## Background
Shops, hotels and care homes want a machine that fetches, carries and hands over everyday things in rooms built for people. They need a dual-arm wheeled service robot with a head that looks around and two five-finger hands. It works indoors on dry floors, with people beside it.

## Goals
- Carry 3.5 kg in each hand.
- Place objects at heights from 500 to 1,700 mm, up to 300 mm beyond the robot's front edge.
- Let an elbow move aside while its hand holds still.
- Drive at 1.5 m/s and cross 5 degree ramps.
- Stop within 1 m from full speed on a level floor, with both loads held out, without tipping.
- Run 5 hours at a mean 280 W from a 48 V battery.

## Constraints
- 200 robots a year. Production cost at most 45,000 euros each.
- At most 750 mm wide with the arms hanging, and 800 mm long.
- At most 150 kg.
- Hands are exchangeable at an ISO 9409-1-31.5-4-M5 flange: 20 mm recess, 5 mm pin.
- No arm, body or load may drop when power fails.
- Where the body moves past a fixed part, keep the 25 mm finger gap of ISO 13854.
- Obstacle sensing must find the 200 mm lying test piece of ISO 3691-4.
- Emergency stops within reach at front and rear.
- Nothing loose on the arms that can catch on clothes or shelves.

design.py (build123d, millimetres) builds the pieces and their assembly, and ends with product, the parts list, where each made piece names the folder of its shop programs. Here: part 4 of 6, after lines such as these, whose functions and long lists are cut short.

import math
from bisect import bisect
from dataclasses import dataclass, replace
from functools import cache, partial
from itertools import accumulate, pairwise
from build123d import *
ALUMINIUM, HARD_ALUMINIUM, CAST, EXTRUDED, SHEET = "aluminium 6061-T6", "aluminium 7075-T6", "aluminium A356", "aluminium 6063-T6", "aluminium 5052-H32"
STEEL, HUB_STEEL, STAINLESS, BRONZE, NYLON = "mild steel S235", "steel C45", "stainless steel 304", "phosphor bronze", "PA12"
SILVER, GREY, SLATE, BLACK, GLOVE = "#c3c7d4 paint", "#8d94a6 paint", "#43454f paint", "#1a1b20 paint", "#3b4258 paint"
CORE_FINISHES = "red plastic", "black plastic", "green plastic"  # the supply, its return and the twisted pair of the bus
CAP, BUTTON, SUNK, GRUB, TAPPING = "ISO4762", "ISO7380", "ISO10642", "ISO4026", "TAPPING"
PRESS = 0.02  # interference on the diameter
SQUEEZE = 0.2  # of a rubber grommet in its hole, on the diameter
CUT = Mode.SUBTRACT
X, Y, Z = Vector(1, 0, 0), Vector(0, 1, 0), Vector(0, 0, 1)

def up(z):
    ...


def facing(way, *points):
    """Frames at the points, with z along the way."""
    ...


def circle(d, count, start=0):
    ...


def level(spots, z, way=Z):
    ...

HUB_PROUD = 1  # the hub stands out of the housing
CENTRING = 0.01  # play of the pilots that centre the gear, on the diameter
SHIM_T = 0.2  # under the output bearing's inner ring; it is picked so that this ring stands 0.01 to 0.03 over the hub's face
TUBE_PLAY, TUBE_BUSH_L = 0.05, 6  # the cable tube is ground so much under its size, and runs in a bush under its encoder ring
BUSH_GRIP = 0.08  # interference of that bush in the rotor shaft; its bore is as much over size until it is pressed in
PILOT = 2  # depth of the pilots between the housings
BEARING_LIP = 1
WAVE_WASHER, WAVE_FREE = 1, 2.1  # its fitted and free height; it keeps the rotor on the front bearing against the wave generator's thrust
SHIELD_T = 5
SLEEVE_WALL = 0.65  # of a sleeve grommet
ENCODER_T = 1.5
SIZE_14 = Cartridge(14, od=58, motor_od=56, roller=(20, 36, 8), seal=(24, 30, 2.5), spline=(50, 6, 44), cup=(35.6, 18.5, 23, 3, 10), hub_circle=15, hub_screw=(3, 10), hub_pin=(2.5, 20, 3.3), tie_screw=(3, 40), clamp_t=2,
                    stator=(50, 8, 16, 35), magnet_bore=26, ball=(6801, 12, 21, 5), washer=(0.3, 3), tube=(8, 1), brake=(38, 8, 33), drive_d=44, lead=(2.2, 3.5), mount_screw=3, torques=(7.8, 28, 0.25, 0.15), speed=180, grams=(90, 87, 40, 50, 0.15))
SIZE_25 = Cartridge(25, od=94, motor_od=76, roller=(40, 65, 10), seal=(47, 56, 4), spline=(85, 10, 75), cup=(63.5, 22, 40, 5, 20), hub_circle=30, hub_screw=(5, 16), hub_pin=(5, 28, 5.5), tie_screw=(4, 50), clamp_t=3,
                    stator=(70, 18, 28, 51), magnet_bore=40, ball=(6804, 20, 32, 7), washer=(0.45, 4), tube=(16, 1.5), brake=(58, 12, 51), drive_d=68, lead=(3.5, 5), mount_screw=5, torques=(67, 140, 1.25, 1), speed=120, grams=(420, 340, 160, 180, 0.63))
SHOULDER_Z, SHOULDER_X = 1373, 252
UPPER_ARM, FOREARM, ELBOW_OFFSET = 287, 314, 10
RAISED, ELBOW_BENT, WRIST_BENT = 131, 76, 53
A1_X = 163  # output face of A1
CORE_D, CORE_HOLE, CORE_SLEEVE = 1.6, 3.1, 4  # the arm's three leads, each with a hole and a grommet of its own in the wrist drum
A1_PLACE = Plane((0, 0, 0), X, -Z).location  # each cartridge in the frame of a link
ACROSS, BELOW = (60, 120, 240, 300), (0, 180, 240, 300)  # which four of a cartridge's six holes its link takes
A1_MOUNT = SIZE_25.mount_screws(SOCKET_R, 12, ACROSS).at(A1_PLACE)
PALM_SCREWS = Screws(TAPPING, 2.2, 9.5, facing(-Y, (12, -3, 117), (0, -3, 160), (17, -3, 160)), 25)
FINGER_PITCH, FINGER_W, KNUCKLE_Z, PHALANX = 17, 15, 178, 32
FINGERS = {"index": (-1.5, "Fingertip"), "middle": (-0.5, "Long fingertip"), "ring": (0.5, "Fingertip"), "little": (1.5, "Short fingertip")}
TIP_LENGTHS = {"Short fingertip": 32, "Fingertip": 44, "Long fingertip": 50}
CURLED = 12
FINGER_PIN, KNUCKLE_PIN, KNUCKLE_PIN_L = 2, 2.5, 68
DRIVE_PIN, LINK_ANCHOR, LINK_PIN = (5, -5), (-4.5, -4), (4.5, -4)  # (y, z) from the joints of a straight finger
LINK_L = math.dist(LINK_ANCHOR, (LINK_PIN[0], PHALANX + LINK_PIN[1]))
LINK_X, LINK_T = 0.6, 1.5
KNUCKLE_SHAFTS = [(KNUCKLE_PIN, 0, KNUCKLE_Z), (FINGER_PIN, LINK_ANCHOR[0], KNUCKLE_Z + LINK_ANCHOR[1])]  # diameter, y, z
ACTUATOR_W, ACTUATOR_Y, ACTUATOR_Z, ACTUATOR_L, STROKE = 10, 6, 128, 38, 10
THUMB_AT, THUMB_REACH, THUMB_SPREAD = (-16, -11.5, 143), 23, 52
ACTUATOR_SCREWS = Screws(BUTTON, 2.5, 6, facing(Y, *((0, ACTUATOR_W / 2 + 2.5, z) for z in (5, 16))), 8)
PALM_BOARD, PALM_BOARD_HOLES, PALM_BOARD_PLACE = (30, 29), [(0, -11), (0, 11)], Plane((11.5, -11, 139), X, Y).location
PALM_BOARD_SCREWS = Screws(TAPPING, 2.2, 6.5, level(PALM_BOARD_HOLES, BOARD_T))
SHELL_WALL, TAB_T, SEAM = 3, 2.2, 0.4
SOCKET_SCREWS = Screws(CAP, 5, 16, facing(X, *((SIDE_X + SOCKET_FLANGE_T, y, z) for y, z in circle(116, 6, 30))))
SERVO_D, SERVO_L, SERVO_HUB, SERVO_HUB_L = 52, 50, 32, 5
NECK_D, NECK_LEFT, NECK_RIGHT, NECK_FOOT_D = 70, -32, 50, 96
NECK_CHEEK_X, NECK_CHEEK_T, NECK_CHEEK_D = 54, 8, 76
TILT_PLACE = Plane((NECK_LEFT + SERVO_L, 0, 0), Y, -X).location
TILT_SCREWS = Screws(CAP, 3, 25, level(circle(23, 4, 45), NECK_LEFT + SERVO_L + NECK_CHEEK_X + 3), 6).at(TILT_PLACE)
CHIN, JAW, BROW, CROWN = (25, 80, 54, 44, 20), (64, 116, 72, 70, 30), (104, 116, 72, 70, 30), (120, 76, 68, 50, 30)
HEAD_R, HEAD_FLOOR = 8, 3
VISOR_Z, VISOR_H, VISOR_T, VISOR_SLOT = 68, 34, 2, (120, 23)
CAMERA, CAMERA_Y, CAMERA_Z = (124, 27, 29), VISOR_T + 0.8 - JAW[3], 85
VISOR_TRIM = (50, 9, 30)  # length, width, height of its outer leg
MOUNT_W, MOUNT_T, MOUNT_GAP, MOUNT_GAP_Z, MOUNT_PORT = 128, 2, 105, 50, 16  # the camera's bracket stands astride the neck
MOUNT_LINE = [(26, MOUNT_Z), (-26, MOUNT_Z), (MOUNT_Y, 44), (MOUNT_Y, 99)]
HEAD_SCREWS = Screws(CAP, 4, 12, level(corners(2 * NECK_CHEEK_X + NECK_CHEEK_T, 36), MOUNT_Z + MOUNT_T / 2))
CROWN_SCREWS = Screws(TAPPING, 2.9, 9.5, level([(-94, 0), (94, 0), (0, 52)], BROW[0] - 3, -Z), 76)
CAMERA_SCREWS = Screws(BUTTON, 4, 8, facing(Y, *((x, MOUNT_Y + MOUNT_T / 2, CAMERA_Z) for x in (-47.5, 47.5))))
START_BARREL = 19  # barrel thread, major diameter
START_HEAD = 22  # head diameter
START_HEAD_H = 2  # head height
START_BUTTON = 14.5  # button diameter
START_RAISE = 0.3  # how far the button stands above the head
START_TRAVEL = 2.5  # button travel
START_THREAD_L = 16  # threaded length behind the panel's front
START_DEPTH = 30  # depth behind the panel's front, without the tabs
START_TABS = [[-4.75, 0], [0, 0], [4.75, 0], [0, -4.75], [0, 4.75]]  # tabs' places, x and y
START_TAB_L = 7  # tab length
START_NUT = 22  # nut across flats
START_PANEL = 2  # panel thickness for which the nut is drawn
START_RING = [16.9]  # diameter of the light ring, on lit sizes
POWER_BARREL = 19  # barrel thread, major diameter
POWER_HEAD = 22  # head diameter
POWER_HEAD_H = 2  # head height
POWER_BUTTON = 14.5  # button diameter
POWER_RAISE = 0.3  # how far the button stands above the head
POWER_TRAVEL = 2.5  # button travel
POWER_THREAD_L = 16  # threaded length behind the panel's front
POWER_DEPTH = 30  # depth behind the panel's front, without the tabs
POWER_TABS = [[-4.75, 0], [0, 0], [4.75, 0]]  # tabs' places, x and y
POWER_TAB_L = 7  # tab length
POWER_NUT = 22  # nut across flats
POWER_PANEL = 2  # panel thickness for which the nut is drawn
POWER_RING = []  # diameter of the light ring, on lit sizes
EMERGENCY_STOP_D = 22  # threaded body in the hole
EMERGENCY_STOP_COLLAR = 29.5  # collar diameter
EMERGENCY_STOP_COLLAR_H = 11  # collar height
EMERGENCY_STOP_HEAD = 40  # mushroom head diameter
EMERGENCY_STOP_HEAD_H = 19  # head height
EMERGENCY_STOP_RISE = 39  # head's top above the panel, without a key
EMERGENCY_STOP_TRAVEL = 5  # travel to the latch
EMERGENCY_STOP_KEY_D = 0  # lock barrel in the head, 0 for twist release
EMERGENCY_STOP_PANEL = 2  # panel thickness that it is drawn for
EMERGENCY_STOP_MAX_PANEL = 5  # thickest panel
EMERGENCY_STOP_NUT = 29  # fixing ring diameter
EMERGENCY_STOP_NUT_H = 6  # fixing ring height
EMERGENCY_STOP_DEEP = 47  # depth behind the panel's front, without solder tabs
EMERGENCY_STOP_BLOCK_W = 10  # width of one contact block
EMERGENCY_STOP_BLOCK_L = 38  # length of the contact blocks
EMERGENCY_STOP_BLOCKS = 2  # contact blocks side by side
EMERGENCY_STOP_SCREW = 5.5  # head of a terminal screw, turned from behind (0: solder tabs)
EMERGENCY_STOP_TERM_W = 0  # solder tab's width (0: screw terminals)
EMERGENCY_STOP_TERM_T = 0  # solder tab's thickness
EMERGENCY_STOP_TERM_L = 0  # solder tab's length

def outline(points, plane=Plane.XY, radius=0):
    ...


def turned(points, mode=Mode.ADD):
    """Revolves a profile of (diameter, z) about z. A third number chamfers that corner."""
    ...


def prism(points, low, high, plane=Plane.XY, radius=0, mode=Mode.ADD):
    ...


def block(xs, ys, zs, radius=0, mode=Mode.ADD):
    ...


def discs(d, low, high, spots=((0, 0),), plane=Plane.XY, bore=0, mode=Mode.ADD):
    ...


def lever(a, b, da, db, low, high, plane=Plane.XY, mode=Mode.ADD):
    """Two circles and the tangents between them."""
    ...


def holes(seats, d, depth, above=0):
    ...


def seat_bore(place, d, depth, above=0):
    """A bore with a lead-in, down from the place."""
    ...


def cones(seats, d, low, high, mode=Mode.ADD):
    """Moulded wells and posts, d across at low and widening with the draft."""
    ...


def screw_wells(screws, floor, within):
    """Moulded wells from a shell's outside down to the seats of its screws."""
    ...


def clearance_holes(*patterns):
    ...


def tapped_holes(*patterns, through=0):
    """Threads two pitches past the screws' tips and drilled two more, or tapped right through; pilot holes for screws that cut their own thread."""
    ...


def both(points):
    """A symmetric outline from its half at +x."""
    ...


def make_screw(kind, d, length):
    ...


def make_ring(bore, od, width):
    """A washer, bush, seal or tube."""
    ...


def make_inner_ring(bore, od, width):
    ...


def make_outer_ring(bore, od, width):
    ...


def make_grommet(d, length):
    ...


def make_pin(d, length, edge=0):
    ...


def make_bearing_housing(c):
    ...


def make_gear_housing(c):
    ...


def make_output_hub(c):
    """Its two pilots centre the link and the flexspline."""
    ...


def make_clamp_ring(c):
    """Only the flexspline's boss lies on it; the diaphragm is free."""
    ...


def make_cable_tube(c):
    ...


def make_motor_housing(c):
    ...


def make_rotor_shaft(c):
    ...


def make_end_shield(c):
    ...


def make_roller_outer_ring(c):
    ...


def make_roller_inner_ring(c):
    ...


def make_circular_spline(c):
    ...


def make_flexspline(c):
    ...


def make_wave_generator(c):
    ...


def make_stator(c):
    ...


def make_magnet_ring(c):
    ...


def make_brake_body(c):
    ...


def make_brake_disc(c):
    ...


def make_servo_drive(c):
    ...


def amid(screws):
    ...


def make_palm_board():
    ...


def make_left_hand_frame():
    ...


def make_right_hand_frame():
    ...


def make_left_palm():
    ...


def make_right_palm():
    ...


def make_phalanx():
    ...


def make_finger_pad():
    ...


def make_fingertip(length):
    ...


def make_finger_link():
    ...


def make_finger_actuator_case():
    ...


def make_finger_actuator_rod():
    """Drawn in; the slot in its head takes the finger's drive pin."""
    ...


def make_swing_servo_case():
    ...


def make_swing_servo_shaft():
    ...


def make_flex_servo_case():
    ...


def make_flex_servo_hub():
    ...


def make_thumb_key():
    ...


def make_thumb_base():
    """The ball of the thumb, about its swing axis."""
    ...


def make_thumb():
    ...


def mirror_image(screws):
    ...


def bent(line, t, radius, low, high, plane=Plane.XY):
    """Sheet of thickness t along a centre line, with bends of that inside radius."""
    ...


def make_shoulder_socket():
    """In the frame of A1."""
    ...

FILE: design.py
def make_tilt_flange():
    """In the frame of the tilt servo."""
    low, high = SERVO_L + SERVO_HUB_L, NECK_LEFT + SERVO_L + NECK_CHEEK_X
    with BuildPart() as flange:
        turned([(10, low), (40, low), (40, low + 3), (58, low + 3, 2), (58, high - 4, 2), (48, high - 4), (48, high), (10, high)])
        clearance_holes(TILT_SCREWS.seen_from(TILT_PLACE))
    return flange.part


def neck_cheek(low):
    discs(NECK_CHEEK_D, low, low + NECK_CHEEK_T, plane=Plane.YZ)
    block((-80, 80), (-50, 50), (CHIN[0], 60), mode=CUT)
    tapped_holes(HEAD_SCREWS)


def make_driven_cheek():
    with BuildPart() as cheek:
        neck_cheek(-NECK_CHEEK_X - NECK_CHEEK_T)
        clearance_holes(TILT_SCREWS)
    return cheek.part


def make_idle_cheek():
    with BuildPart() as cheek:
        neck_cheek(NECK_CHEEK_X)
        seat_bore(*facing(-X, (NECK_CHEEK_X, 0, 0)), SIZE_14.ball[2], SIZE_14.ball[3])
        holes(facing(-X, (NECK_CHEEK_X, 0, 0)), SIZE_14.ball[2] - 3, SIZE_14.ball[3] + 1)
    return cheek.part


def head_plan(row, wall=0):
    _, w, front, depth, side = row
    return both([(front - 0.4 * wall, wall - depth), (w - wall, 0.44 * wall - side), (w - wall, side - 0.44 * wall), (front - 0.4 * wall, depth - wall)])


def head_section(row, wall=0, rise=0):
    return outline(head_plan(row, wall), Plane.XY.offset(row[0] + rise), HEAD_R - wall)


def head_room(wall):
    with BuildPart() as room:
        loft([head_section(CHIN, 0.3 * wall, HEAD_FLOOR * wall / 4.5), head_section(JAW, wall), head_section(BROW, wall - 0.5)], ruled=True)
    return room.part


def visor_line():
    front, corner = map(Vector, head_plan(JAW, VISOR_T / 2)[:2])
    end = corner - (corner - front).normalized() * 4
    return both([(end.X, end.Y), (front.X, front.Y)])


def make_head_shell():
    with BuildPart() as shell:
        loft([head_section(CHIN), head_section(JAW, 0.1), head_section(JAW, 0, VISOR_Z - JAW[0])], ruled=True)
        loft([head_section(JAW, VISOR_T, VISOR_Z - JAW[0]), head_section(BROW, VISOR_T + 0.4)], ruled=True)
        add(head_room(4.5), mode=CUT)
        screw_wells(CROWN_SCREWS, 3, head_room(2))
        block((NECK_LEFT - 19.5, NECK_RIGHT + 2), (-36, 36), (CHIN[0] - 1, CHIN[0] + HEAD_FLOOR + 1), 3, CUT)
        prism(both([(CAMERA[0] / 2 + 0.8, CAMERA_Z - CAMERA[2] / 2 - 0.8), (CAMERA[0] / 2 + 1.5, BROW[0] + 1)]), 60, 80, Plane.XZ, mode=CUT)  # for the camera
        clearance_holes(HEAD_SCREWS)
    return shell.part


def crown_room(wall):
    with BuildPart() as room:
        loft([head_section(BROW, 2 * wall), head_section(CROWN, wall / 3, -wall)], ruled=True)
    return room.part


def make_head_crown():
    with BuildPart() as crown:
        loft([head_section(BROW), head_section(BROW, 0.1, 2), head_section(CROWN)], ruled=True)
        add(crown_room(SHELL_WALL), mode=CUT)
        with BuildPart():
            cones([seat * Rot(180, 0, 0) for seat in CROWN_SCREWS.seats], 6, 3, 30)
            loft([head_section(BROW, 1, -10), head_section(BROW, 1, 1), head_section(CROWN, 1, -1)], ruled=True, mode=Mode.INTERSECT)
        cones(CROWN_SCREWS.seats, 2.1, -11, 0, CUT)
    return crown.part


def make_visor():
    w, h = VISOR_SLOT
    with BuildPart() as visor:
        bent(visor_line(), VISOR_T, HEAD_R - VISOR_T, VISOR_Z + 1, VISOR_Z + 1 + VISOR_H)
        lever((CAMERA_Z, (h - w) / 2), (CAMERA_Z, (w - h) / 2), h, h, -80, -60, Plane.ZX, CUT)
    return visor.part


def make_visor_trim():
    l, w, h = VISOR_TRIM
    with BuildPart() as trim:
        prism([(0, 0), (l, 0), (l, w), (w, w), (w, h), (0, h)], 0, VISOR_T, radius=2)
    return trim.part


def make_camera_bracket():
    with BuildPart() as bracket:
        bent(MOUNT_LINE, MOUNT_T, MOUNT_T, -MOUNT_W / 2, MOUNT_W / 2, Plane.YZ)
        block((-MOUNT_GAP / 2, MOUNT_GAP / 2), (-50, 50), (0, MOUNT_GAP_Z), mode=CUT)
        discs(MOUNT_PORT, -50, 0, [(CAMERA_Z, 0)], Plane.ZX, mode=CUT)
        clearance_holes(HEAD_SCREWS, CAMERA_SCREWS)
    return bracket.part


def make_depth_camera():
    r = CAMERA[2] / 2
    with BuildPart() as camera:
        lever((CAMERA_Z, r - CAMERA[0] / 2), (CAMERA_Z, CAMERA[0] / 2 - r), 2 * r, 2 * r, CAMERA_Y, CAMERA_Y + CAMERA[1], Plane.ZX)
        discs(11, CAMERA_Y, CAMERA_Y + 2, [(CAMERA_Z, x) for x in (-47.5, 3, 27, 47.5)], Plane.ZX, mode=CUT)
        tapped_holes(CAMERA_SCREWS)
    return camera.part

# ------------------------------------------------------------------ buttons


def make_start_body():
    with BuildPart() as body:
        with Locations((0, 0, START_HEAD_H / 2)):
            Cylinder(START_HEAD / 2, START_HEAD_H)
        chamfer(body.edges().sort_by(Axis.Z)[-1], 0.8)
        with Locations((0, 0, -START_THREAD_L / 2)):
            Cylinder(START_BARREL / 2, START_THREAD_L)
        with Locations((0, 0, -START_DEPTH / 2)):
            Cylinder(START_BARREL / 2 - 1, START_DEPTH)  # plastic switch block
        with Locations(*[(x, y, -START_DEPTH - START_TAB_L / 2) for x, y in START_TABS]):
            Box(0.5, 2.2 if START_BARREL < 14 else 2.8, START_TAB_L)
        with Locations(*[Location((x, y, -START_DEPTH - START_TAB_L + 2), (0, 90, 0)) for x, y in START_TABS]):
            Cylinder(0.6, 1, mode=Mode.SUBTRACT)
        for ring in START_RING:  # light ring round the button
            with Locations((0, 0, START_HEAD_H)):
                Cylinder(ring / 2, 0.5, mode=Mode.SUBTRACT)
        with Locations((0, 0, START_HEAD_H - 2.6 - START_TRAVEL)):
            Cylinder(START_BUTTON / 2 + 0.1, 9, align=(Align.CENTER, Align.CENTER, Align.MIN), mode=Mode.SUBTRACT)
    return body.part


def make_start_button():
    with BuildPart() as button:
        with Locations((0, 0, START_HEAD_H - 2.5)):
            Cylinder(START_BUTTON / 2, 2.5 + START_RAISE, align=(Align.CENTER, Align.CENTER, Align.MIN))
        fillet(button.edges().sort_by(Axis.Z)[-1], 0.25)
    return button.part


def make_start_nut():
    with BuildPart() as nut:
        with BuildSketch(Plane.XY.offset(-START_PANEL)):
            RegularPolygon(START_NUT / 2, 6, major_radius=False)
            Circle(START_BARREL / 2 + 0.04, mode=Mode.SUBTRACT)
        extrude(amount=-3)
    return nut.part


def make_power_body():
    with BuildPart() as body:
        with Locations((0, 0, POWER_HEAD_H / 2)):
            Cylinder(POWER_HEAD / 2, POWER_HEAD_H)
        chamfer(body.edges().sort_by(Axis.Z)[-1], 0.8)
        with Locations((0, 0, -POWER_THREAD_L / 2)):
            Cylinder(POWER_BARREL / 2, POWER_THREAD_L)
        with Locations((0, 0, -POWER_DEPTH / 2)):
            Cylinder(POWER_BARREL / 2 - 1, POWER_DEPTH)  # plastic switch block
        with Locations(*[(x, y, -POWER_DEPTH - POWER_TAB_L / 2) for x, y in POWER_TABS]):
            Box(0.5, 2.2 if POWER_BARREL < 14 else 2.8, POWER_TAB_L)
        with Locations(*[Location((x, y, -POWER_DEPTH - POWER_TAB_L + 2), (0, 90, 0)) for x, y in POWER_TABS]):
            Cylinder(0.6, 1, mode=Mode.SUBTRACT)
        for ring in POWER_RING:  # light ring round the button
            with Locations((0, 0, POWER_HEAD_H)):
                Cylinder(ring / 2, 0.5, mode=Mode.SUBTRACT)
        with Locations((0, 0, POWER_HEAD_H - 2.6 - POWER_TRAVEL)):
            Cylinder(POWER_BUTTON / 2 + 0.1, 9, align=(Align.CENTER, Align.CENTER, Align.MIN), mode=Mode.SUBTRACT)
    return body.part


def make_power_button():
    with BuildPart() as button:
        with Locations((0, 0, POWER_HEAD_H - 2.5)):
            Cylinder(POWER_BUTTON / 2, 2.5 + POWER_RAISE, align=(Align.CENTER, Align.CENTER, Align.MIN))
        fillet(button.edges().sort_by(Axis.Z)[-1], 0.25)
    return button.part


def make_power_nut():
    with BuildPart() as nut:
        with BuildSketch(Plane.XY.offset(-POWER_PANEL)):
            RegularPolygon(POWER_NUT / 2, 6, major_radius=False)
            Circle(POWER_BARREL / 2 + 0.04, mode=Mode.SUBTRACT)
        extrude(amount=-3)
    return nut.part


def make_emergency_stop_body():
    with BuildPart() as body:
        Cylinder(EMERGENCY_STOP_COLLAR / 2, EMERGENCY_STOP_COLLAR_H, align=(Align.CENTER, Align.CENTER, Align.MIN))
        fillet(body.edges().group_by(Axis.Z)[-1], 1.2)
        Cylinder(EMERGENCY_STOP_D / 2, EMERGENCY_STOP_MAX_PANEL + EMERGENCY_STOP_NUT_H + 2, rotation=(180, 0, 0), align=(Align.CENTER, Align.CENTER, Align.MIN))
        with Locations((0, 0, EMERGENCY_STOP_COLLAR_H)):
            Cylinder(0.41 * EMERGENCY_STOP_D + 0.15, 2 * EMERGENCY_STOP_TRAVEL + 2, mode=Mode.SUBTRACT)  # the head's stem slides here
    return body.part


def make_emergency_stop_head():
    with BuildPart() as head:
        with Locations((0, 0, EMERGENCY_STOP_RISE - EMERGENCY_STOP_HEAD_H / 2)):
            Cylinder(EMERGENCY_STOP_HEAD / 2, EMERGENCY_STOP_HEAD_H)
        fillet(head.edges().group_by(Axis.Z)[-1], 0.5 * EMERGENCY_STOP_HEAD_H)
        fillet(head.edges().group_by(Axis.Z)[0], 1.5)
        with Locations((0, 0, EMERGENCY_STOP_COLLAR_H - 0.8)):
            Cylinder(0.41 * EMERGENCY_STOP_D, EMERGENCY_STOP_RISE - EMERGENCY_STOP_COLLAR_H - 2, align=(Align.CENTER, Align.CENTER, Align.MIN))
        if EMERGENCY_STOP_KEY_D:
            with Locations((0, 0, EMERGENCY_STOP_RISE - 1)):
                Cylinder(EMERGENCY_STOP_KEY_D / 2, 5, align=(Align.CENTER, Align.CENTER, Align.MIN))
            with Locations((0, 0, EMERGENCY_STOP_RISE + 4)):
                Box(2, 0.55 * EMERGENCY_STOP_KEY_D, 6, mode=Mode.SUBTRACT)  # keyway
        else:
            with BuildSketch(Plane.XY.offset(EMERGENCY_STOP_RISE)):  # arrows that show the way to turn
                for a in (0, 120, 240):
                    SlotArc(CenterArc((0, 0), 0.19 * EMERGENCY_STOP_HEAD, a, 60), 0.035 * EMERGENCY_STOP_HEAD)
                    with Locations(Location((0.19 * EMERGENCY_STOP_HEAD * math.cos(math.radians(a)), 0.19 * EMERGENCY_STOP_HEAD * math.sin(math.radians(a)), 0), (0, 0, a + 30))):
                        RegularPolygon(0.07 * EMERGENCY_STOP_HEAD, 3)
            extrude(amount=-0.7, mode=Mode.SUBTRACT)
    return head.part


def make_emergency_stop_nut():
    with BuildPart() as nut:
        with Locations((0, 0, -EMERGENCY_STOP_PANEL - EMERGENCY_STOP_NUT_H / 2)):
            Cylinder(EMERGENCY_STOP_NUT / 2, EMERGENCY_STOP_NUT_H)
            with PolarLocations(EMERGENCY_STOP_NUT / 2, 12):
                Cylinder(0.05 * EMERGENCY_STOP_NUT, EMERGENCY_STOP_NUT_H, mode=Mode.SUBTRACT)
            Cylinder(EMERGENCY_STOP_D / 2, EMERGENCY_STOP_NUT_H, mode=Mode.SUBTRACT)
    return nut.part


def make_emergency_stop_contacts():
    top = -EMERGENCY_STOP_MAX_PANEL - EMERGENCY_STOP_NUT_H - 2
    with BuildPart() as contacts:
        with Locations((0, 0, top - 3)):
            Box(EMERGENCY_STOP_COLLAR, EMERGENCY_STOP_COLLAR, 6)  # coupling on the body's end
        fillet(contacts.edges().filter_by(Axis.Z), 2)
        with Locations((0, 0, (top - 6 - EMERGENCY_STOP_DEEP) / 2)):
            with GridLocations(EMERGENCY_STOP_BLOCK_W, 0, EMERGENCY_STOP_BLOCKS, 1):
                Box(EMERGENCY_STOP_BLOCK_W - 0.3, EMERGENCY_STOP_BLOCK_L, EMERGENCY_STOP_DEEP + top - 6)
        if EMERGENCY_STOP_SCREW:
            with GridLocations(EMERGENCY_STOP_BLOCK_W, EMERGENCY_STOP_BLOCK_L, EMERGENCY_STOP_BLOCKS, 2):
                with Locations((0, 0, 8 - EMERGENCY_STOP_DEEP)):
                    Box(4.5, 12, 4.5, mode=Mode.SUBTRACT)  # the wire goes in at the block's end
            with GridLocations(EMERGENCY_STOP_BLOCK_W, EMERGENCY_STOP_BLOCK_L - 10, EMERGENCY_STOP_BLOCKS, 2):
                with Locations((0, 0, -EMERGENCY_STOP_DEEP)):
                    Cylinder(EMERGENCY_STOP_SCREW / 2 + 0.5, 6, mode=Mode.SUBTRACT)
                with Locations((0, 0, 2.2 - EMERGENCY_STOP_DEEP)):
                    Cylinder(EMERGENCY_STOP_SCREW / 2, 2.4)  # terminal screw, sunk
                with Locations((0, 0, 1 - EMERGENCY_STOP_DEEP)):
                    Box(EMERGENCY_STOP_SCREW, 1, 1.6, mode=Mode.SUBTRACT)
        else:
            with Locations((0, 0, -EMERGENCY_STOP_DEEP - EMERGENCY_STOP_TERM_L / 2)):
                with GridLocations(EMERGENCY_STOP_BLOCK_W, EMERGENCY_STOP_BLOCK_L - 1.6 * EMERGENCY_STOP_TERM_W, EMERGENCY_STOP_BLOCKS, 2):
                    Box(EMERGENCY_STOP_TERM_W, EMERGENCY_STOP_TERM_T, EMERGENCY_STOP_TERM_L)
    return contacts.part


# ------------------------------------------------------------------ lists that the assembly fills

PIECES, MAKERS, PLACES, BODIES = {}, {}, {}, {"base": []}
JOINS, JOINTS, STOPS, LOOPS, COUPLES, SPRINGS, DRIVES, TOOLS, CABLES, WHEELS, MATES = ([] for _ in range(11))


def made(name, maker, material, finish="aluminium", **more):
    MAKERS.setdefault(name, maker)
    PIECES.setdefault(name, {"folder": name.lower().replace(" ", "_"), "material": material, "finish": finish, **more})
    return name


def bought(name, maker, what, grams=None, finish=None, material=None, **more):
    MAKERS.setdefault(name, maker)
    PIECES.setdefault(name, {"bought": what, **{k: v for k, v in (("grams", grams), ("finish", finish), ("material", material)) if v}, **more})
    return name


def screw_piece(p, locked):
    size = f"{'' if p.kind == TAPPING else 'M'}{p.d}x{p.length}"
    title = {CAP: "Cap", BUTTON: "Button", SUNK: "Countersunk", GRUB: "Set", TAPPING: "Tapping"}[p.kind]
    return bought(f"{title} screw {size}" + ", thread lock" * (locked and p.kind != TAPPING), partial(make_screw, p.kind, p.d, p.length), f"{p.kind} {size}")


def dowel(d, length):
    return bought(f"Dowel {d}x{length}", partial(make_pin, d, length), f"ISO2338 {d}x{length}")


def sleeve_grommet(hole, length):
    return bought(f"Lead grommet {hole}x{length}", partial(make_ring, hole - 2 * SLEEVE_WALL, hole + SQUEEZE, length), f"silicone sleeve grommet for hole {hole}, {length} long", 0.1, "black rubber", "silicone rubber")


def join(how, first, *others):
    JOINS.extend([first, other, how] for other in others)


def point(place, *xyz):
    return (place * Pos(*xyz)).position


def heading(place, way):
    return point(place, way) - place.position


def joint(name, kind, on, place, axis, span=None, moves=None, **more):
    JOINTS.append({"name": name, "type": kind, "on": on, "moves": moves or name, "at": place.position, "axis": heading(place, axis), **({"range": list(span)} if span else {}), **more})
    return name


def via(body, frame, *spots):
    return [(body, point(frame, *spot)) for spot in spots]


def cable(d, *stops, finish="black rubber"):
    """A cable from corner to corner, each on its body. The corners are rounded to a little over three diameters, or to the radius that follows them."""
    radii, stops = [stop[2] if len(stop) > 2 else 3.3 * d for stop in stops[1:]], [stop[:2] for stop in stops]
    legs = [b[1] - a[1] for a, b in zip(stops, stops[1:])]
    wanted = [0, *(r * math.tan(math.radians(a.get_angle(b)) / 2) for r, a, b in zip(radii, legs, legs[1:])), 0]
    shares = [1, *(min(1, leg.length / (a + b + 1e-6)) for leg, a, b in zip(legs, wanted, wanted[1:])), 1]
    setbacks = [w * min(a, b) for w, a, b in zip(wanted, shares, shares[1:])]
    through = []
    for (first, a), (second, b), leg, lead, tail in zip(stops, stops[1:], legs, setbacks, setbacks[1:]):
        way = leg.normalized()
        through += [[first, a + way * lead, way], [second, b - way * tail, way]][:1 + (leg.length - lead - tail > 0.3)]
    CABLES.append({"d": d, "finish": finish, "through": through})


def leads(d, apart, *stops):
    """A red and a black wire side by side."""
    for k, finish in ((0.5, "red plastic"), (-0.5, "black plastic")):
        cable(d, *((body, spot + apart * k * d) for body, spot in stops), finish=finish)


def cores(*stops, d=CORE_D):
    """Supply, return and bus pair, laid in a bundle along the corners."""
    ways = [(b[1] - a[1]).normalized() for a, b in pairwise(stops)]
    for finish, spot in zip(CORE_FINISHES, circle(1.2 * d, 3)):
        shift, shifted = Plane((0, 0, 0), z_dir=ways[0]).from_local_coords(spot), []
        for (body, corner), before, after in zip(stops, ways[:1] + ways, ways + ways[-1:]):
            shift -= before * (shift.dot(before + after) / before.dot(before + after))
            shifted.append((body, corner + shift))
        cable(d, *shifted, finish=finish)


def drive(name, by, rated, peak, speed, brake):
    DRIVES.append({"joint": name, "by": list(by), "rated": rated, "peak": peak, "speed": speed, "brake": brake})


class Bench:
    """A sub-assembly: it places copies in a frame, on a body, and keeps the order in which they go on."""

    def __init__(self, name, frame=Location(), body="base", steps=None):
        self.name, self.frame, self.body, self.steps = name, frame, body, [] if steps is None else steps

    def on(self, body=None, place=Location()):
        return Bench(self.name, self.frame * place, body or self.body, self.steps)

    def copy(self, piece, place=Location(), body=None):
        PLACES.setdefault(piece, []).append(self.frame * place)
        name = f"{piece}-{len(PLACES[piece])}"
        BODIES.setdefault(body or self.body, []).append(name)
        return name

    def step(self, copies, way=None, travel=0, **more):
        self.steps.append({"put": list(copies), **({"from": heading(self.frame, way), "travel": travel} if way else {}), **more})
        return copies

    def put(self, piece, way=None, travel=0, place=Location()):
        return self.step([self.copy(piece, place)], way, travel)[0]

    def put_all(self, piece, way, travel, places):
        return self.step([self.copy(piece, place) for place in places], way, travel)

    def unit(self, parts, way=None, travel=0, place=Location()):
        """The parts of one bought unit, each with its body."""
        return self.step([self.copy(piece, place, body) for piece, body in parts], way, travel)

    def bearing(self, size, inner, outer, way, travel, place):
        number, *sizes = size
        rings = [(bought(f"Bearing {number} {which} ring", partial(maker, *sizes), f"BEARING {number}"), body) for which, maker, body in (("inner", make_inner_ring, inner), ("outer", make_outer_ring, outer))]
        return self.unit(rings, way, travel, place)

    def grommets(self, piece, d, length, seats):
        name = bought(f"Cable grommet {d}x{length}", partial(make_grommet, d, length), f"rubber push-in grommet for hole {d}, {length} long", round(d * length / 150, 1), "black rubber", "rubber")
        join("press", piece, *self.put_all(name, heading(seats[0], Z), length + 5, seats))

    def screw(self, *patterns, clear=5, locked=True):
        """Screws get thread lock, but for those of covers and those in plastics."""
        for p in patterns:
            piece, ways = screw_piece(p, locked), {}
            for seat in p.seats:
                ways.setdefault(tuple(round(v, 5) for v in heading(seat, Z)), []).append(seat)
            for way, seats in ways.items():
                self.put_all(piece, Vector(way), p.length + p.room + clear, seats)

    def mount(self, group, way=None, travel=0, **more):
        self.steps.append({"group": group.name, "steps": group.steps})
        self.step([f"@{group.name}"], way, travel, **more)


# ------------------------------------------------------------------ assembly of a joint cartridge


def cartridge(c, name, frame, fixed, output, held, turned_by=0):
    """Builds one cartridge aside. Its housing is part of the body fixed, which screws into it at the angles held; its hub is part of the body output."""
    rotor, n = f"{name} rotor", c.size
    bench, motor, spindle = Bench(f"{name} cartridge", frame, fixed), Bench(f"{name} motor", frame, fixed), Bench(f"{name} spindle", frame, rotor)
    out = bench.on(output, Rot(0, 0, turned_by))
    gear = f"strain wave reducer, {c.series}hollow-shaft cup component set {n}, 100 to 1, {c.torques[0]} N m"
    roller = "crossed roller bearing {} x {} x {}".format(*c.roller)
    torquer = f"frameless torque motor {c.stator[0]} x {c.stator[1]}, bore {c.magnet_bore}, {c.torques[2]} N m, 48 V"
    brake = f"spring-applied brake {c.torques[3]} N m, 24 V, hollow hub"

    def own(title, maker, material=ALUMINIUM, finish="aluminium"):
        return made(f"{title} {n}", partial(maker, c), material, finish)

    def part(title, maker, what, grams, finish, material="steel"):
        return bought(f"{title} {n}", partial(maker, c), what, round(grams), finish, material)

    def ring_part(title, sizes, what, grams, finish, material):
        return bought(f"{title} {n}", partial(make_ring, *sizes), what.format(*sizes), grams, finish, material)

    nose = bench.put(own("Bearing housing", make_bearing_housing))
    join("press", nose, bench.put(ring_part("Output seal", c.seal, "radial lip seal {} x {} x {}", 2, "black rubber", "rubber NBR"), -Z, 10, up(HUB_PROUD)))  # drawn as squeezed
    bench.unit([(part("Output bearing outer ring", make_roller_outer_ring, roller, 0.55 * c.grams[2], "ground steel"), fixed),
                (part("Output bearing inner ring", make_roller_inner_ring, roller, 0.45 * c.grams[2], "ground steel"), output)], Z, 20, up(c.roller_z))
    shimmed = Bench(f"{name} hub", out.frame, output)
    hub = shimmed.put(own("Output hub", make_output_hub, HUB_STEEL, "blackened steel"))
    shim = ring_part("Bearing shim", (c.roller[0] + 0.1, c.seal[0] - 1, SHIM_T), "shim ring {:.0f} x {} x {}, selected at assembly in steps of 0.02", c.grams[4], "steel", "spring steel")
    shimmed.put(shim, Z, 20, up(c.roller_z - SHIM_T))
    bench.mount(shimmed, -Z, 30)
    join("press", hub, *out.put_all(dowel(*c.hub_pin[:2]), Z, 30, level(c.pin_spots, -c.hub_pin[2])))
    out.put(own("Clamp ring", make_clamp_ring, STAINLESS, "stainless steel"), Z, 15, up(c.clamp_z))
    bench.put(own("Gear housing", make_gear_housing), Z, 20)
    flexspline = out.put(part("Flexspline", make_flexspline, gear, 0.2 * c.grams[0], "bright steel"), Z, 45)
    out.screw(c.cup_screws)
    tube = out.put(own("Cable tube", make_cable_tube), Z, 70)
    join("glue", hub, tube)
    bench.put(part("Circular spline", make_circular_spline, gear, 0.5 * c.grams[0], "grey steel"), Z, c.length)

    housing = motor.put(own("Motor housing", make_motor_housing))
    join("press", housing, motor.bearing(c.ball, rotor, fixed, Z, 50, up(c.wall_z + BEARING_LIP))[1])
    stator = motor.put(part("Motor stator", make_stator, torquer, 0.72 * c.grams[1], "copper"), Z, 50, up(c.stack_z))
    join("glue", housing, stator)
    shaft = spindle.put(own("Rotor shaft", make_rotor_shaft, HARD_ALUMINIUM))
    magnets = spindle.put(part("Motor rotor", make_magnet_ring, torquer, 0.28 * c.grams[1], "nickel"), Z, 60, up(c.stack_z - 0.5))
    join("glue", shaft, magnets)
    bush = ring_part("Tube bush", (c.tube[0] + BUSH_GRIP, c.tube[0] + 1 + BUSH_GRIP, TUBE_BUSH_L), "dry-running polymer sleeve bearing {:.0f} x {:.0f} x {}", 0.2, "#d8c98f plastic", "acetal (POM)")
    join("press", shaft, spindle.put(bush, Z, 15, up(c.tail_z - TUBE_BUSH_L)))  # it also keeps the gear's grease from the encoders
    motor.mount(spindle, Z, 65)
    generator = motor.on(rotor).put(part("Wave generator", make_wave_generator, gear, 0.3 * c.grams[0], "bright steel"), -Z, 20)
    join("press", shaft, generator, motor.bearing(c.ball, rotor, fixed, Z, 35, up(c.rear_z))[0])
    preload = "gap-type wave spring washer {} x {}" + f" x {c.washer[0]}, {c.washer[1]} waves, {WAVE_FREE} high when free"
    motor.put(ring_part("Wave washer", (c.ball[2] - 5, c.ball[2] - 0.2, WAVE_WASHER), preload, 0.5, "steel", "spring steel"), Z, 30, up(c.rear_z + c.ball[3]))
    shield = motor.put(own("End shield", make_end_shield), Z, 35)
    motor.screw(c.shield_screws)
    join("press", shield, motor.put(sleeve_grommet(c.lead[1], SHIELD_T), Z, 25, c.lead_hole[0] * up(-SHIELD_T)))
    bench.mount(motor, Z, 85)
    bench.screw(c.tie_screws, c.plug_screws(held))

    bench.unit([(part("Brake body", make_brake_body, brake, 0.85 * c.grams[3], "black steel"), fixed), (part("Brake disc", make_brake_disc, brake, 0.15 * c.grams[3], "steel"), rotor)], Z, 30)
    join("glue", shaft, bench.on(rotor).put(ring_part("Motor encoder ring", (c.end_d, c.brake[2] - 6, ENCODER_T), "magnetic encoder ring {1}, absolute 17 bit", 4, "black steel", "steel"), Z, 15, up(c.encoder_z)))
    join("glue", tube, out.put(ring_part("Output encoder ring", (c.tube[0], c.tube[0] + 8, ENCODER_T), "magnetic encoder ring {1}, absolute 19 bit", 2, "black steel", "steel"), Z, 10, up(c.board_z - 0.4)))
    bench.put(part("Servo drive", make_servo_drive, f"ring servo drive board {c.drive_d} mm, 48 V 15 A peak, CAN FD, two encoder readers, brake output", c.drive_d / 2.5, "#1d6b3a plastic", "FR4"), Z, 15)
    bench.screw(c.drive_screws)
    windings = c.stack_z + (c.stator[1] + c.stator[2]) / 2
    cable(c.lead[0], *via(fixed, frame, (c.lead_r, 0, windings), (c.lead_r, 0, c.brake_z + 3), (*circle(min(2 * c.lead_r, c.drive_d - 2.4), 1, 14)[0], c.board_z)), finish="red plastic")
    leads(1, heading(frame, Y), *via(fixed, frame, *((2 - c.brake[0] / 2, 0, z) for z in (c.brake_z + c.brake[1], c.board_z))))
    bench.hub_frame = out.frame
    bench.parts = c, name, fixed, rotor, (stator, magnets), (generator, flexspline)
    return bench


def close_fits(c):
    """The seats of a cartridge that are held closer than turning usually does."""
    def seat(d, z, size):
        return {"at": [d / 2, 0, z + 1.5], "size": size}

    pilots = [seat(c.cup[4] - CENTRING, z, "h6") for z in (-PILOT, c.cup_z)]
    dowels = [{"at": [*spot, c.roller_z], "position": 0.025} for spot in c.pin_spots]
    return {f"Rotor shaft {c.size}": [seat(c.end_d + 2 * PRESS, c.spline_z, "js6"), seat(c.ball[1], c.wall_z, "js6"), seat(c.ball[1] + PRESS / 2, c.rear_z, "js6"), seat(c.tube[0] + 1, c.tail_z - TUBE_BUSH_L, "H9")],
            f"Motor housing {c.size}": [seat(c.ball[2] - PRESS, c.wall_z, "H7"), seat(c.spline[0] - CENTRING, c.wall_z, "js6")], f"End shield {c.size}": [seat(c.ball[2], c.rear_z, "H7")],
            f"Gear housing {c.size}": [seat(c.spline[0], c.spline_z, "H6"), seat(c.roller[1], c.clamp_z - PILOT, "H6")],
            f"Output hub {c.size}": [seat(c.roller[0], c.roller_z, "h6"), *pilots, *dowels], f"Bearing housing {c.size}": [seat(c.roller[1], c.roller_z, "H7")]}


def arm_axis(built, on, moves, way, span, **more):
    """The joint that a cartridge drives; way is 1 if the joint counts along the cartridge's z."""
    c, name, fixed, rotor, motor, gear = built.parts
    joint(name, "hinge", on, built.frame, way * Z, span, moves, **more)
    joint(rotor, "hinge", fixed, built.frame * up(c.stack_z), way * Z)
    COUPLES.append({"follows": rotor, "drive": name, "ratio": -100 if fixed == on else 100, "between": list(gear), "unit": True})
    drive(name, motor, *c.torques[:2], c.speed, True)


# ------------------------------------------------------------------ assembly of a hand

SIDES = {1: "left", -1: "right"}


def finger_linkage(angle):
    """For a knuckle angle: the angle of the middle joint, the link's slope and the actuator's travel."""
    def spin(p):
        return Vector(p).rotate(Axis.Z, angle)

    def slope(v):
        return math.degrees(math.atan2(v.Y, v.X))

    middle, anchor, arm = spin((0, PHALANX)), Vector(LINK_ANCHOR), Vector(LINK_PIN)
    back = anchor - middle
    pin = back.normalized().rotate(Axis.Z, math.degrees(math.acos((arm.length ** 2 + back.length ** 2 - LINK_L ** 2) / (2 * arm.length * back.length)))) * arm.length
    return slope(pin) - slope(arm) - angle, slope(middle + pin - anchor), spin(DRIVE_PIN).Y - DRIVE_PIN[1]


def across_hand(x, spot=(0, 0)):
    return facing(X, (x, *spot))[0]


def palm_board_place(s):
    return Pos((s - 1) * PALM_BOARD_PLACE.position.X, 0, 0) * PALM_BOARD_PLACE


def hand(s, frame, body):
    side, left = SIDES[s], s > 0
    bench = Bench(f"{side} hand", frame, body)
    back = bench.put(made(f"{side.title()} hand frame", make_left_hand_frame if left else make_right_hand_frame, NYLON, SILVER))
    curl, slope, travel = finger_linkage(CURLED)
    actuator = "micro linear actuator 12 V, 10 mm stroke, 100 N, self-locking lead screw, potentiometer and RS-485 driver"
    for finger, (k, tip_piece) in FINGERS.items():
        name, knuckle = f"{side} {finger}", Pos(s * k * FINGER_PITCH, 0, KNUCKLE_Z)
        first = knuckle * Rot(CURLED, 0, 0)
        second = first * up(PHALANX) * Rot(curl, 0, 0)
        anchor, seat = knuckle * Pos(LINK_X, *LINK_ANCHOR), Pos(s * k * FINGER_PITCH, ACTUATOR_Y, ACTUATOR_Z)
        group, tip_group = Bench(f"{name} finger", frame, f"{name} knuckle"), Bench(f"{name} fingertip", frame, f"{name} tip")
        tip = tip_group.put(made(tip_piece, partial(make_fingertip, TIP_LENGTHS[tip_piece]), NYLON, GLOVE), place=second)
        tip_group.on(f"{name} link").put(made("Finger link", make_finger_link, STAINLESS, "stainless steel"), -Z, 20, anchor * Rot(slope, 0, 0) * Plane.YZ.location)
        join("glue", tip, tip_group.put(dowel(FINGER_PIN, 8), X, 15, second * across_hand(-3.6, LINK_PIN)))
        phalanx = group.put(made("Finger phalanx", make_phalanx, CAST), place=first)
        join("glue", phalanx, group.on(place=first).put(made("Finger pad", make_finger_pad, "rubber", "#3b4258 rubber"), -Y, 10, Plane((0, -6, 16.3), X, -Y).location))
        group.on(place=first).mount(tip_group, -Y, 30)
        join("press", phalanx, group.put(dowel(FINGER_PIN, 14), X, 20, second * across_hand(-7)))
        case = group.copy(bought("Finger actuator case", make_finger_actuator_case, actuator, 13, "black plastic", "aluminium", threads=ACTUATOR_SCREWS.threads(2.5)), seat, body)
        rod = group.copy(bought("Finger actuator rod", make_finger_actuator_rod, actuator, 2, "steel", "steel"), seat * up(travel), name)
        group.step([case, rod], -Z, 20)
        join("press", phalanx, group.put(dowel(FINGER_PIN, 10), X, 20, first * across_hand(-5, DRIVE_PIN)))
        bench.mount(group, -Y, 45)
        bench.screw(ACTUATOR_SCREWS.at(seat))
        joint(name, "slide", body, frame * seat * up(30), Z, (-travel, STROKE - travel))
        STOPS.extend({"joint": name, "at": at, "between": [rod, case]} for at in (-travel, STROKE - travel))
        joint(f"{name} knuckle", "hinge", body, frame * knuckle, X)
        joint(f"{name} tip", "hinge", f"{name} knuckle", frame * second, X)
        joint(f"{name} link", "hinge", body, frame * anchor, X)
        LOOPS.append({"type": "slot", "between": [name, f"{name} knuckle"], "at": point(frame * first, -1, *DRIVE_PIN), "axis": heading(frame, X), "along": heading(frame, Y)})
        LOOPS.append({"between": [f"{name} link", f"{name} tip"], "at": point(frame * second, LINK_X + LINK_T / 2, *LINK_PIN), "axis": heading(frame, X)})
        drive(name, (case, rod), 100, 150, 10, True)  # it has no brake: the lead screw locks itself
    for d, y, z in KNUCKLE_SHAFTS:
        shaft = bought(f"Knuckle shaft {d}", partial(make_pin, d, KNUCKLE_PIN_L), f"ground stainless shaft {d} x {KNUCKLE_PIN_L}", d, "stainless steel", "stainless steel")
        join("press", back, bench.put(shaft, X, 80, across_hand(-KNUCKLE_PIN_L / 2, (y, z))))

    swing, flex = f"{side} thumb swing", f"{side} thumb flexion"
    root = Pos(s * THUMB_AT[0], *THUMB_AT[1:]) * Rot(0, 0, 0 if left else 180)
    pivot = Pos(-THUMB_REACH, 0, 0)
    spread = pivot * Rot(0, -THUMB_SPREAD, 0)
    palm, thumb = Bench(f"{side} palm", frame, body), Bench(f"{side} thumb", frame * root, swing)
    base = thumb.put(made("Thumb base", make_thumb_base, NYLON, GLOVE))
    servo = "micro worm gear servo 12 V 0.6 N m with potentiometer and RS-485 driver, {}"
    flexer = thumb.step([thumb.copy(bought("Thumb flexion servo case", make_flex_servo_case, servo.format("hollow output"), 9, "black plastic", "aluminium"), pivot),
                         thumb.copy(bought("Thumb flexion servo hub", make_flex_servo_hub, servo.format("hollow output"), 2, "steel", "steel"), spread, flex)], -X, 35)
    join("glue", base, flexer[0])
    digit = thumb.on(flex).put(made("Thumb", make_thumb, NYLON, GLOVE), -X, 30, spread)
    join("glue", digit, thumb.on(flex).put(bought("Thumb key", make_thumb_key, "parallel key 4 x 4 x 22, square ends", 2.8, "steel", "steel"), -Y, 30, spread))
    swinger = thumb.unit([(bought("Thumb swing servo case", make_swing_servo_case, servo.format("square shaft"), 9, "black plastic", "aluminium"), body),
                          (bought("Thumb swing servo shaft", make_swing_servo_shaft, servo.format("square shaft"), 1, "steel", "steel"), swing)], -Z, 15, up(-10))
    join("glue", base, swinger[1])
    join("glue", palm.put(made(f"{side.title()} palm", make_left_palm if left else make_right_palm, NYLON, GLOVE)), swinger[0])
    palm.mount(thumb, Y, 35)
    palm.put(made("Palm board", make_palm_board, "FR4", "green"), Y, 20, palm_board_place(s))
    palm.screw(PALM_BOARD_SCREWS.at(palm_board_place(s)))
    bench.mount(palm, -Y, 40)
    bench.screw(PALM_SCREWS if left else mirror_image(PALM_SCREWS))
    joint(swing, "hinge", body, frame * root, s * Z, (0, 90))
    joint(flex, "hinge", swing, frame * root * pivot, Y, (-15, 45), after={swing: 90})
    for name, parts in ((swing, swinger), (flex, flexer)):
        drive(name, parts, 0.6, 0.9, 90, True)  # it has no brake: the worm locks itself
    return bench


# ------------------------------------------------------------------ assembly of an arm


def arm_frames(s):
    yoke = Pos(s * A1_X, 0, SHOULDER_Z) * Rot(0, s * 90, 0)
    upper = Pos(s * SHOULDER_X, 0, SHOULDER_Z) * Rot(0, s * (180 - RAISED), 0)
    fore = upper * Pos(-s * ELBOW_OFFSET, 0, UPPER_ARM) * Rot(0, -s * ELBOW_BENT, 0) * Pos(s * ELBOW_OFFSET, 0, 0)
    return yoke, upper, fore, fore * up(FOREARM) * Rot(0, -s * WRIST_BENT, 0)


def arm_links(s):
    return [f"{SIDES[s]} {link}" for link in ("shoulder yoke", "shoulder", "upper arm", "elbow", "forearm", "wrist", "hand")]


def shoulder_drive(s, torso):
    frame = arm_frames(s)[0]
    bench = Bench("", frame, "torso", torso.steps)
    bench.put(made("Shoulder socket", make_shoulder_socket, ALUMINIUM), Z, 20, A1_PLACE)
    torso.screw(SOCKET_SCREWS if s > 0 else mirror_image(SOCKET_SCREWS))
    a1 = cartridge(SIZE_25, f"{SIDES[s]} A1", frame * A1_PLACE, "torso", arm_links(s)[0], ACROSS)
    bench.mount(a1, Z, 130)
    bench.screw(A1_MOUNT)
    arm_axis(a1, "torso", arm_links(s)[0], -s, (-205, 155))


def bolt_to_hub(bench, link, c, screws):
    bench.screw(screws)
    bench.grommets(link, c.tube[0] - 1, 3.5, [amid(screws)])
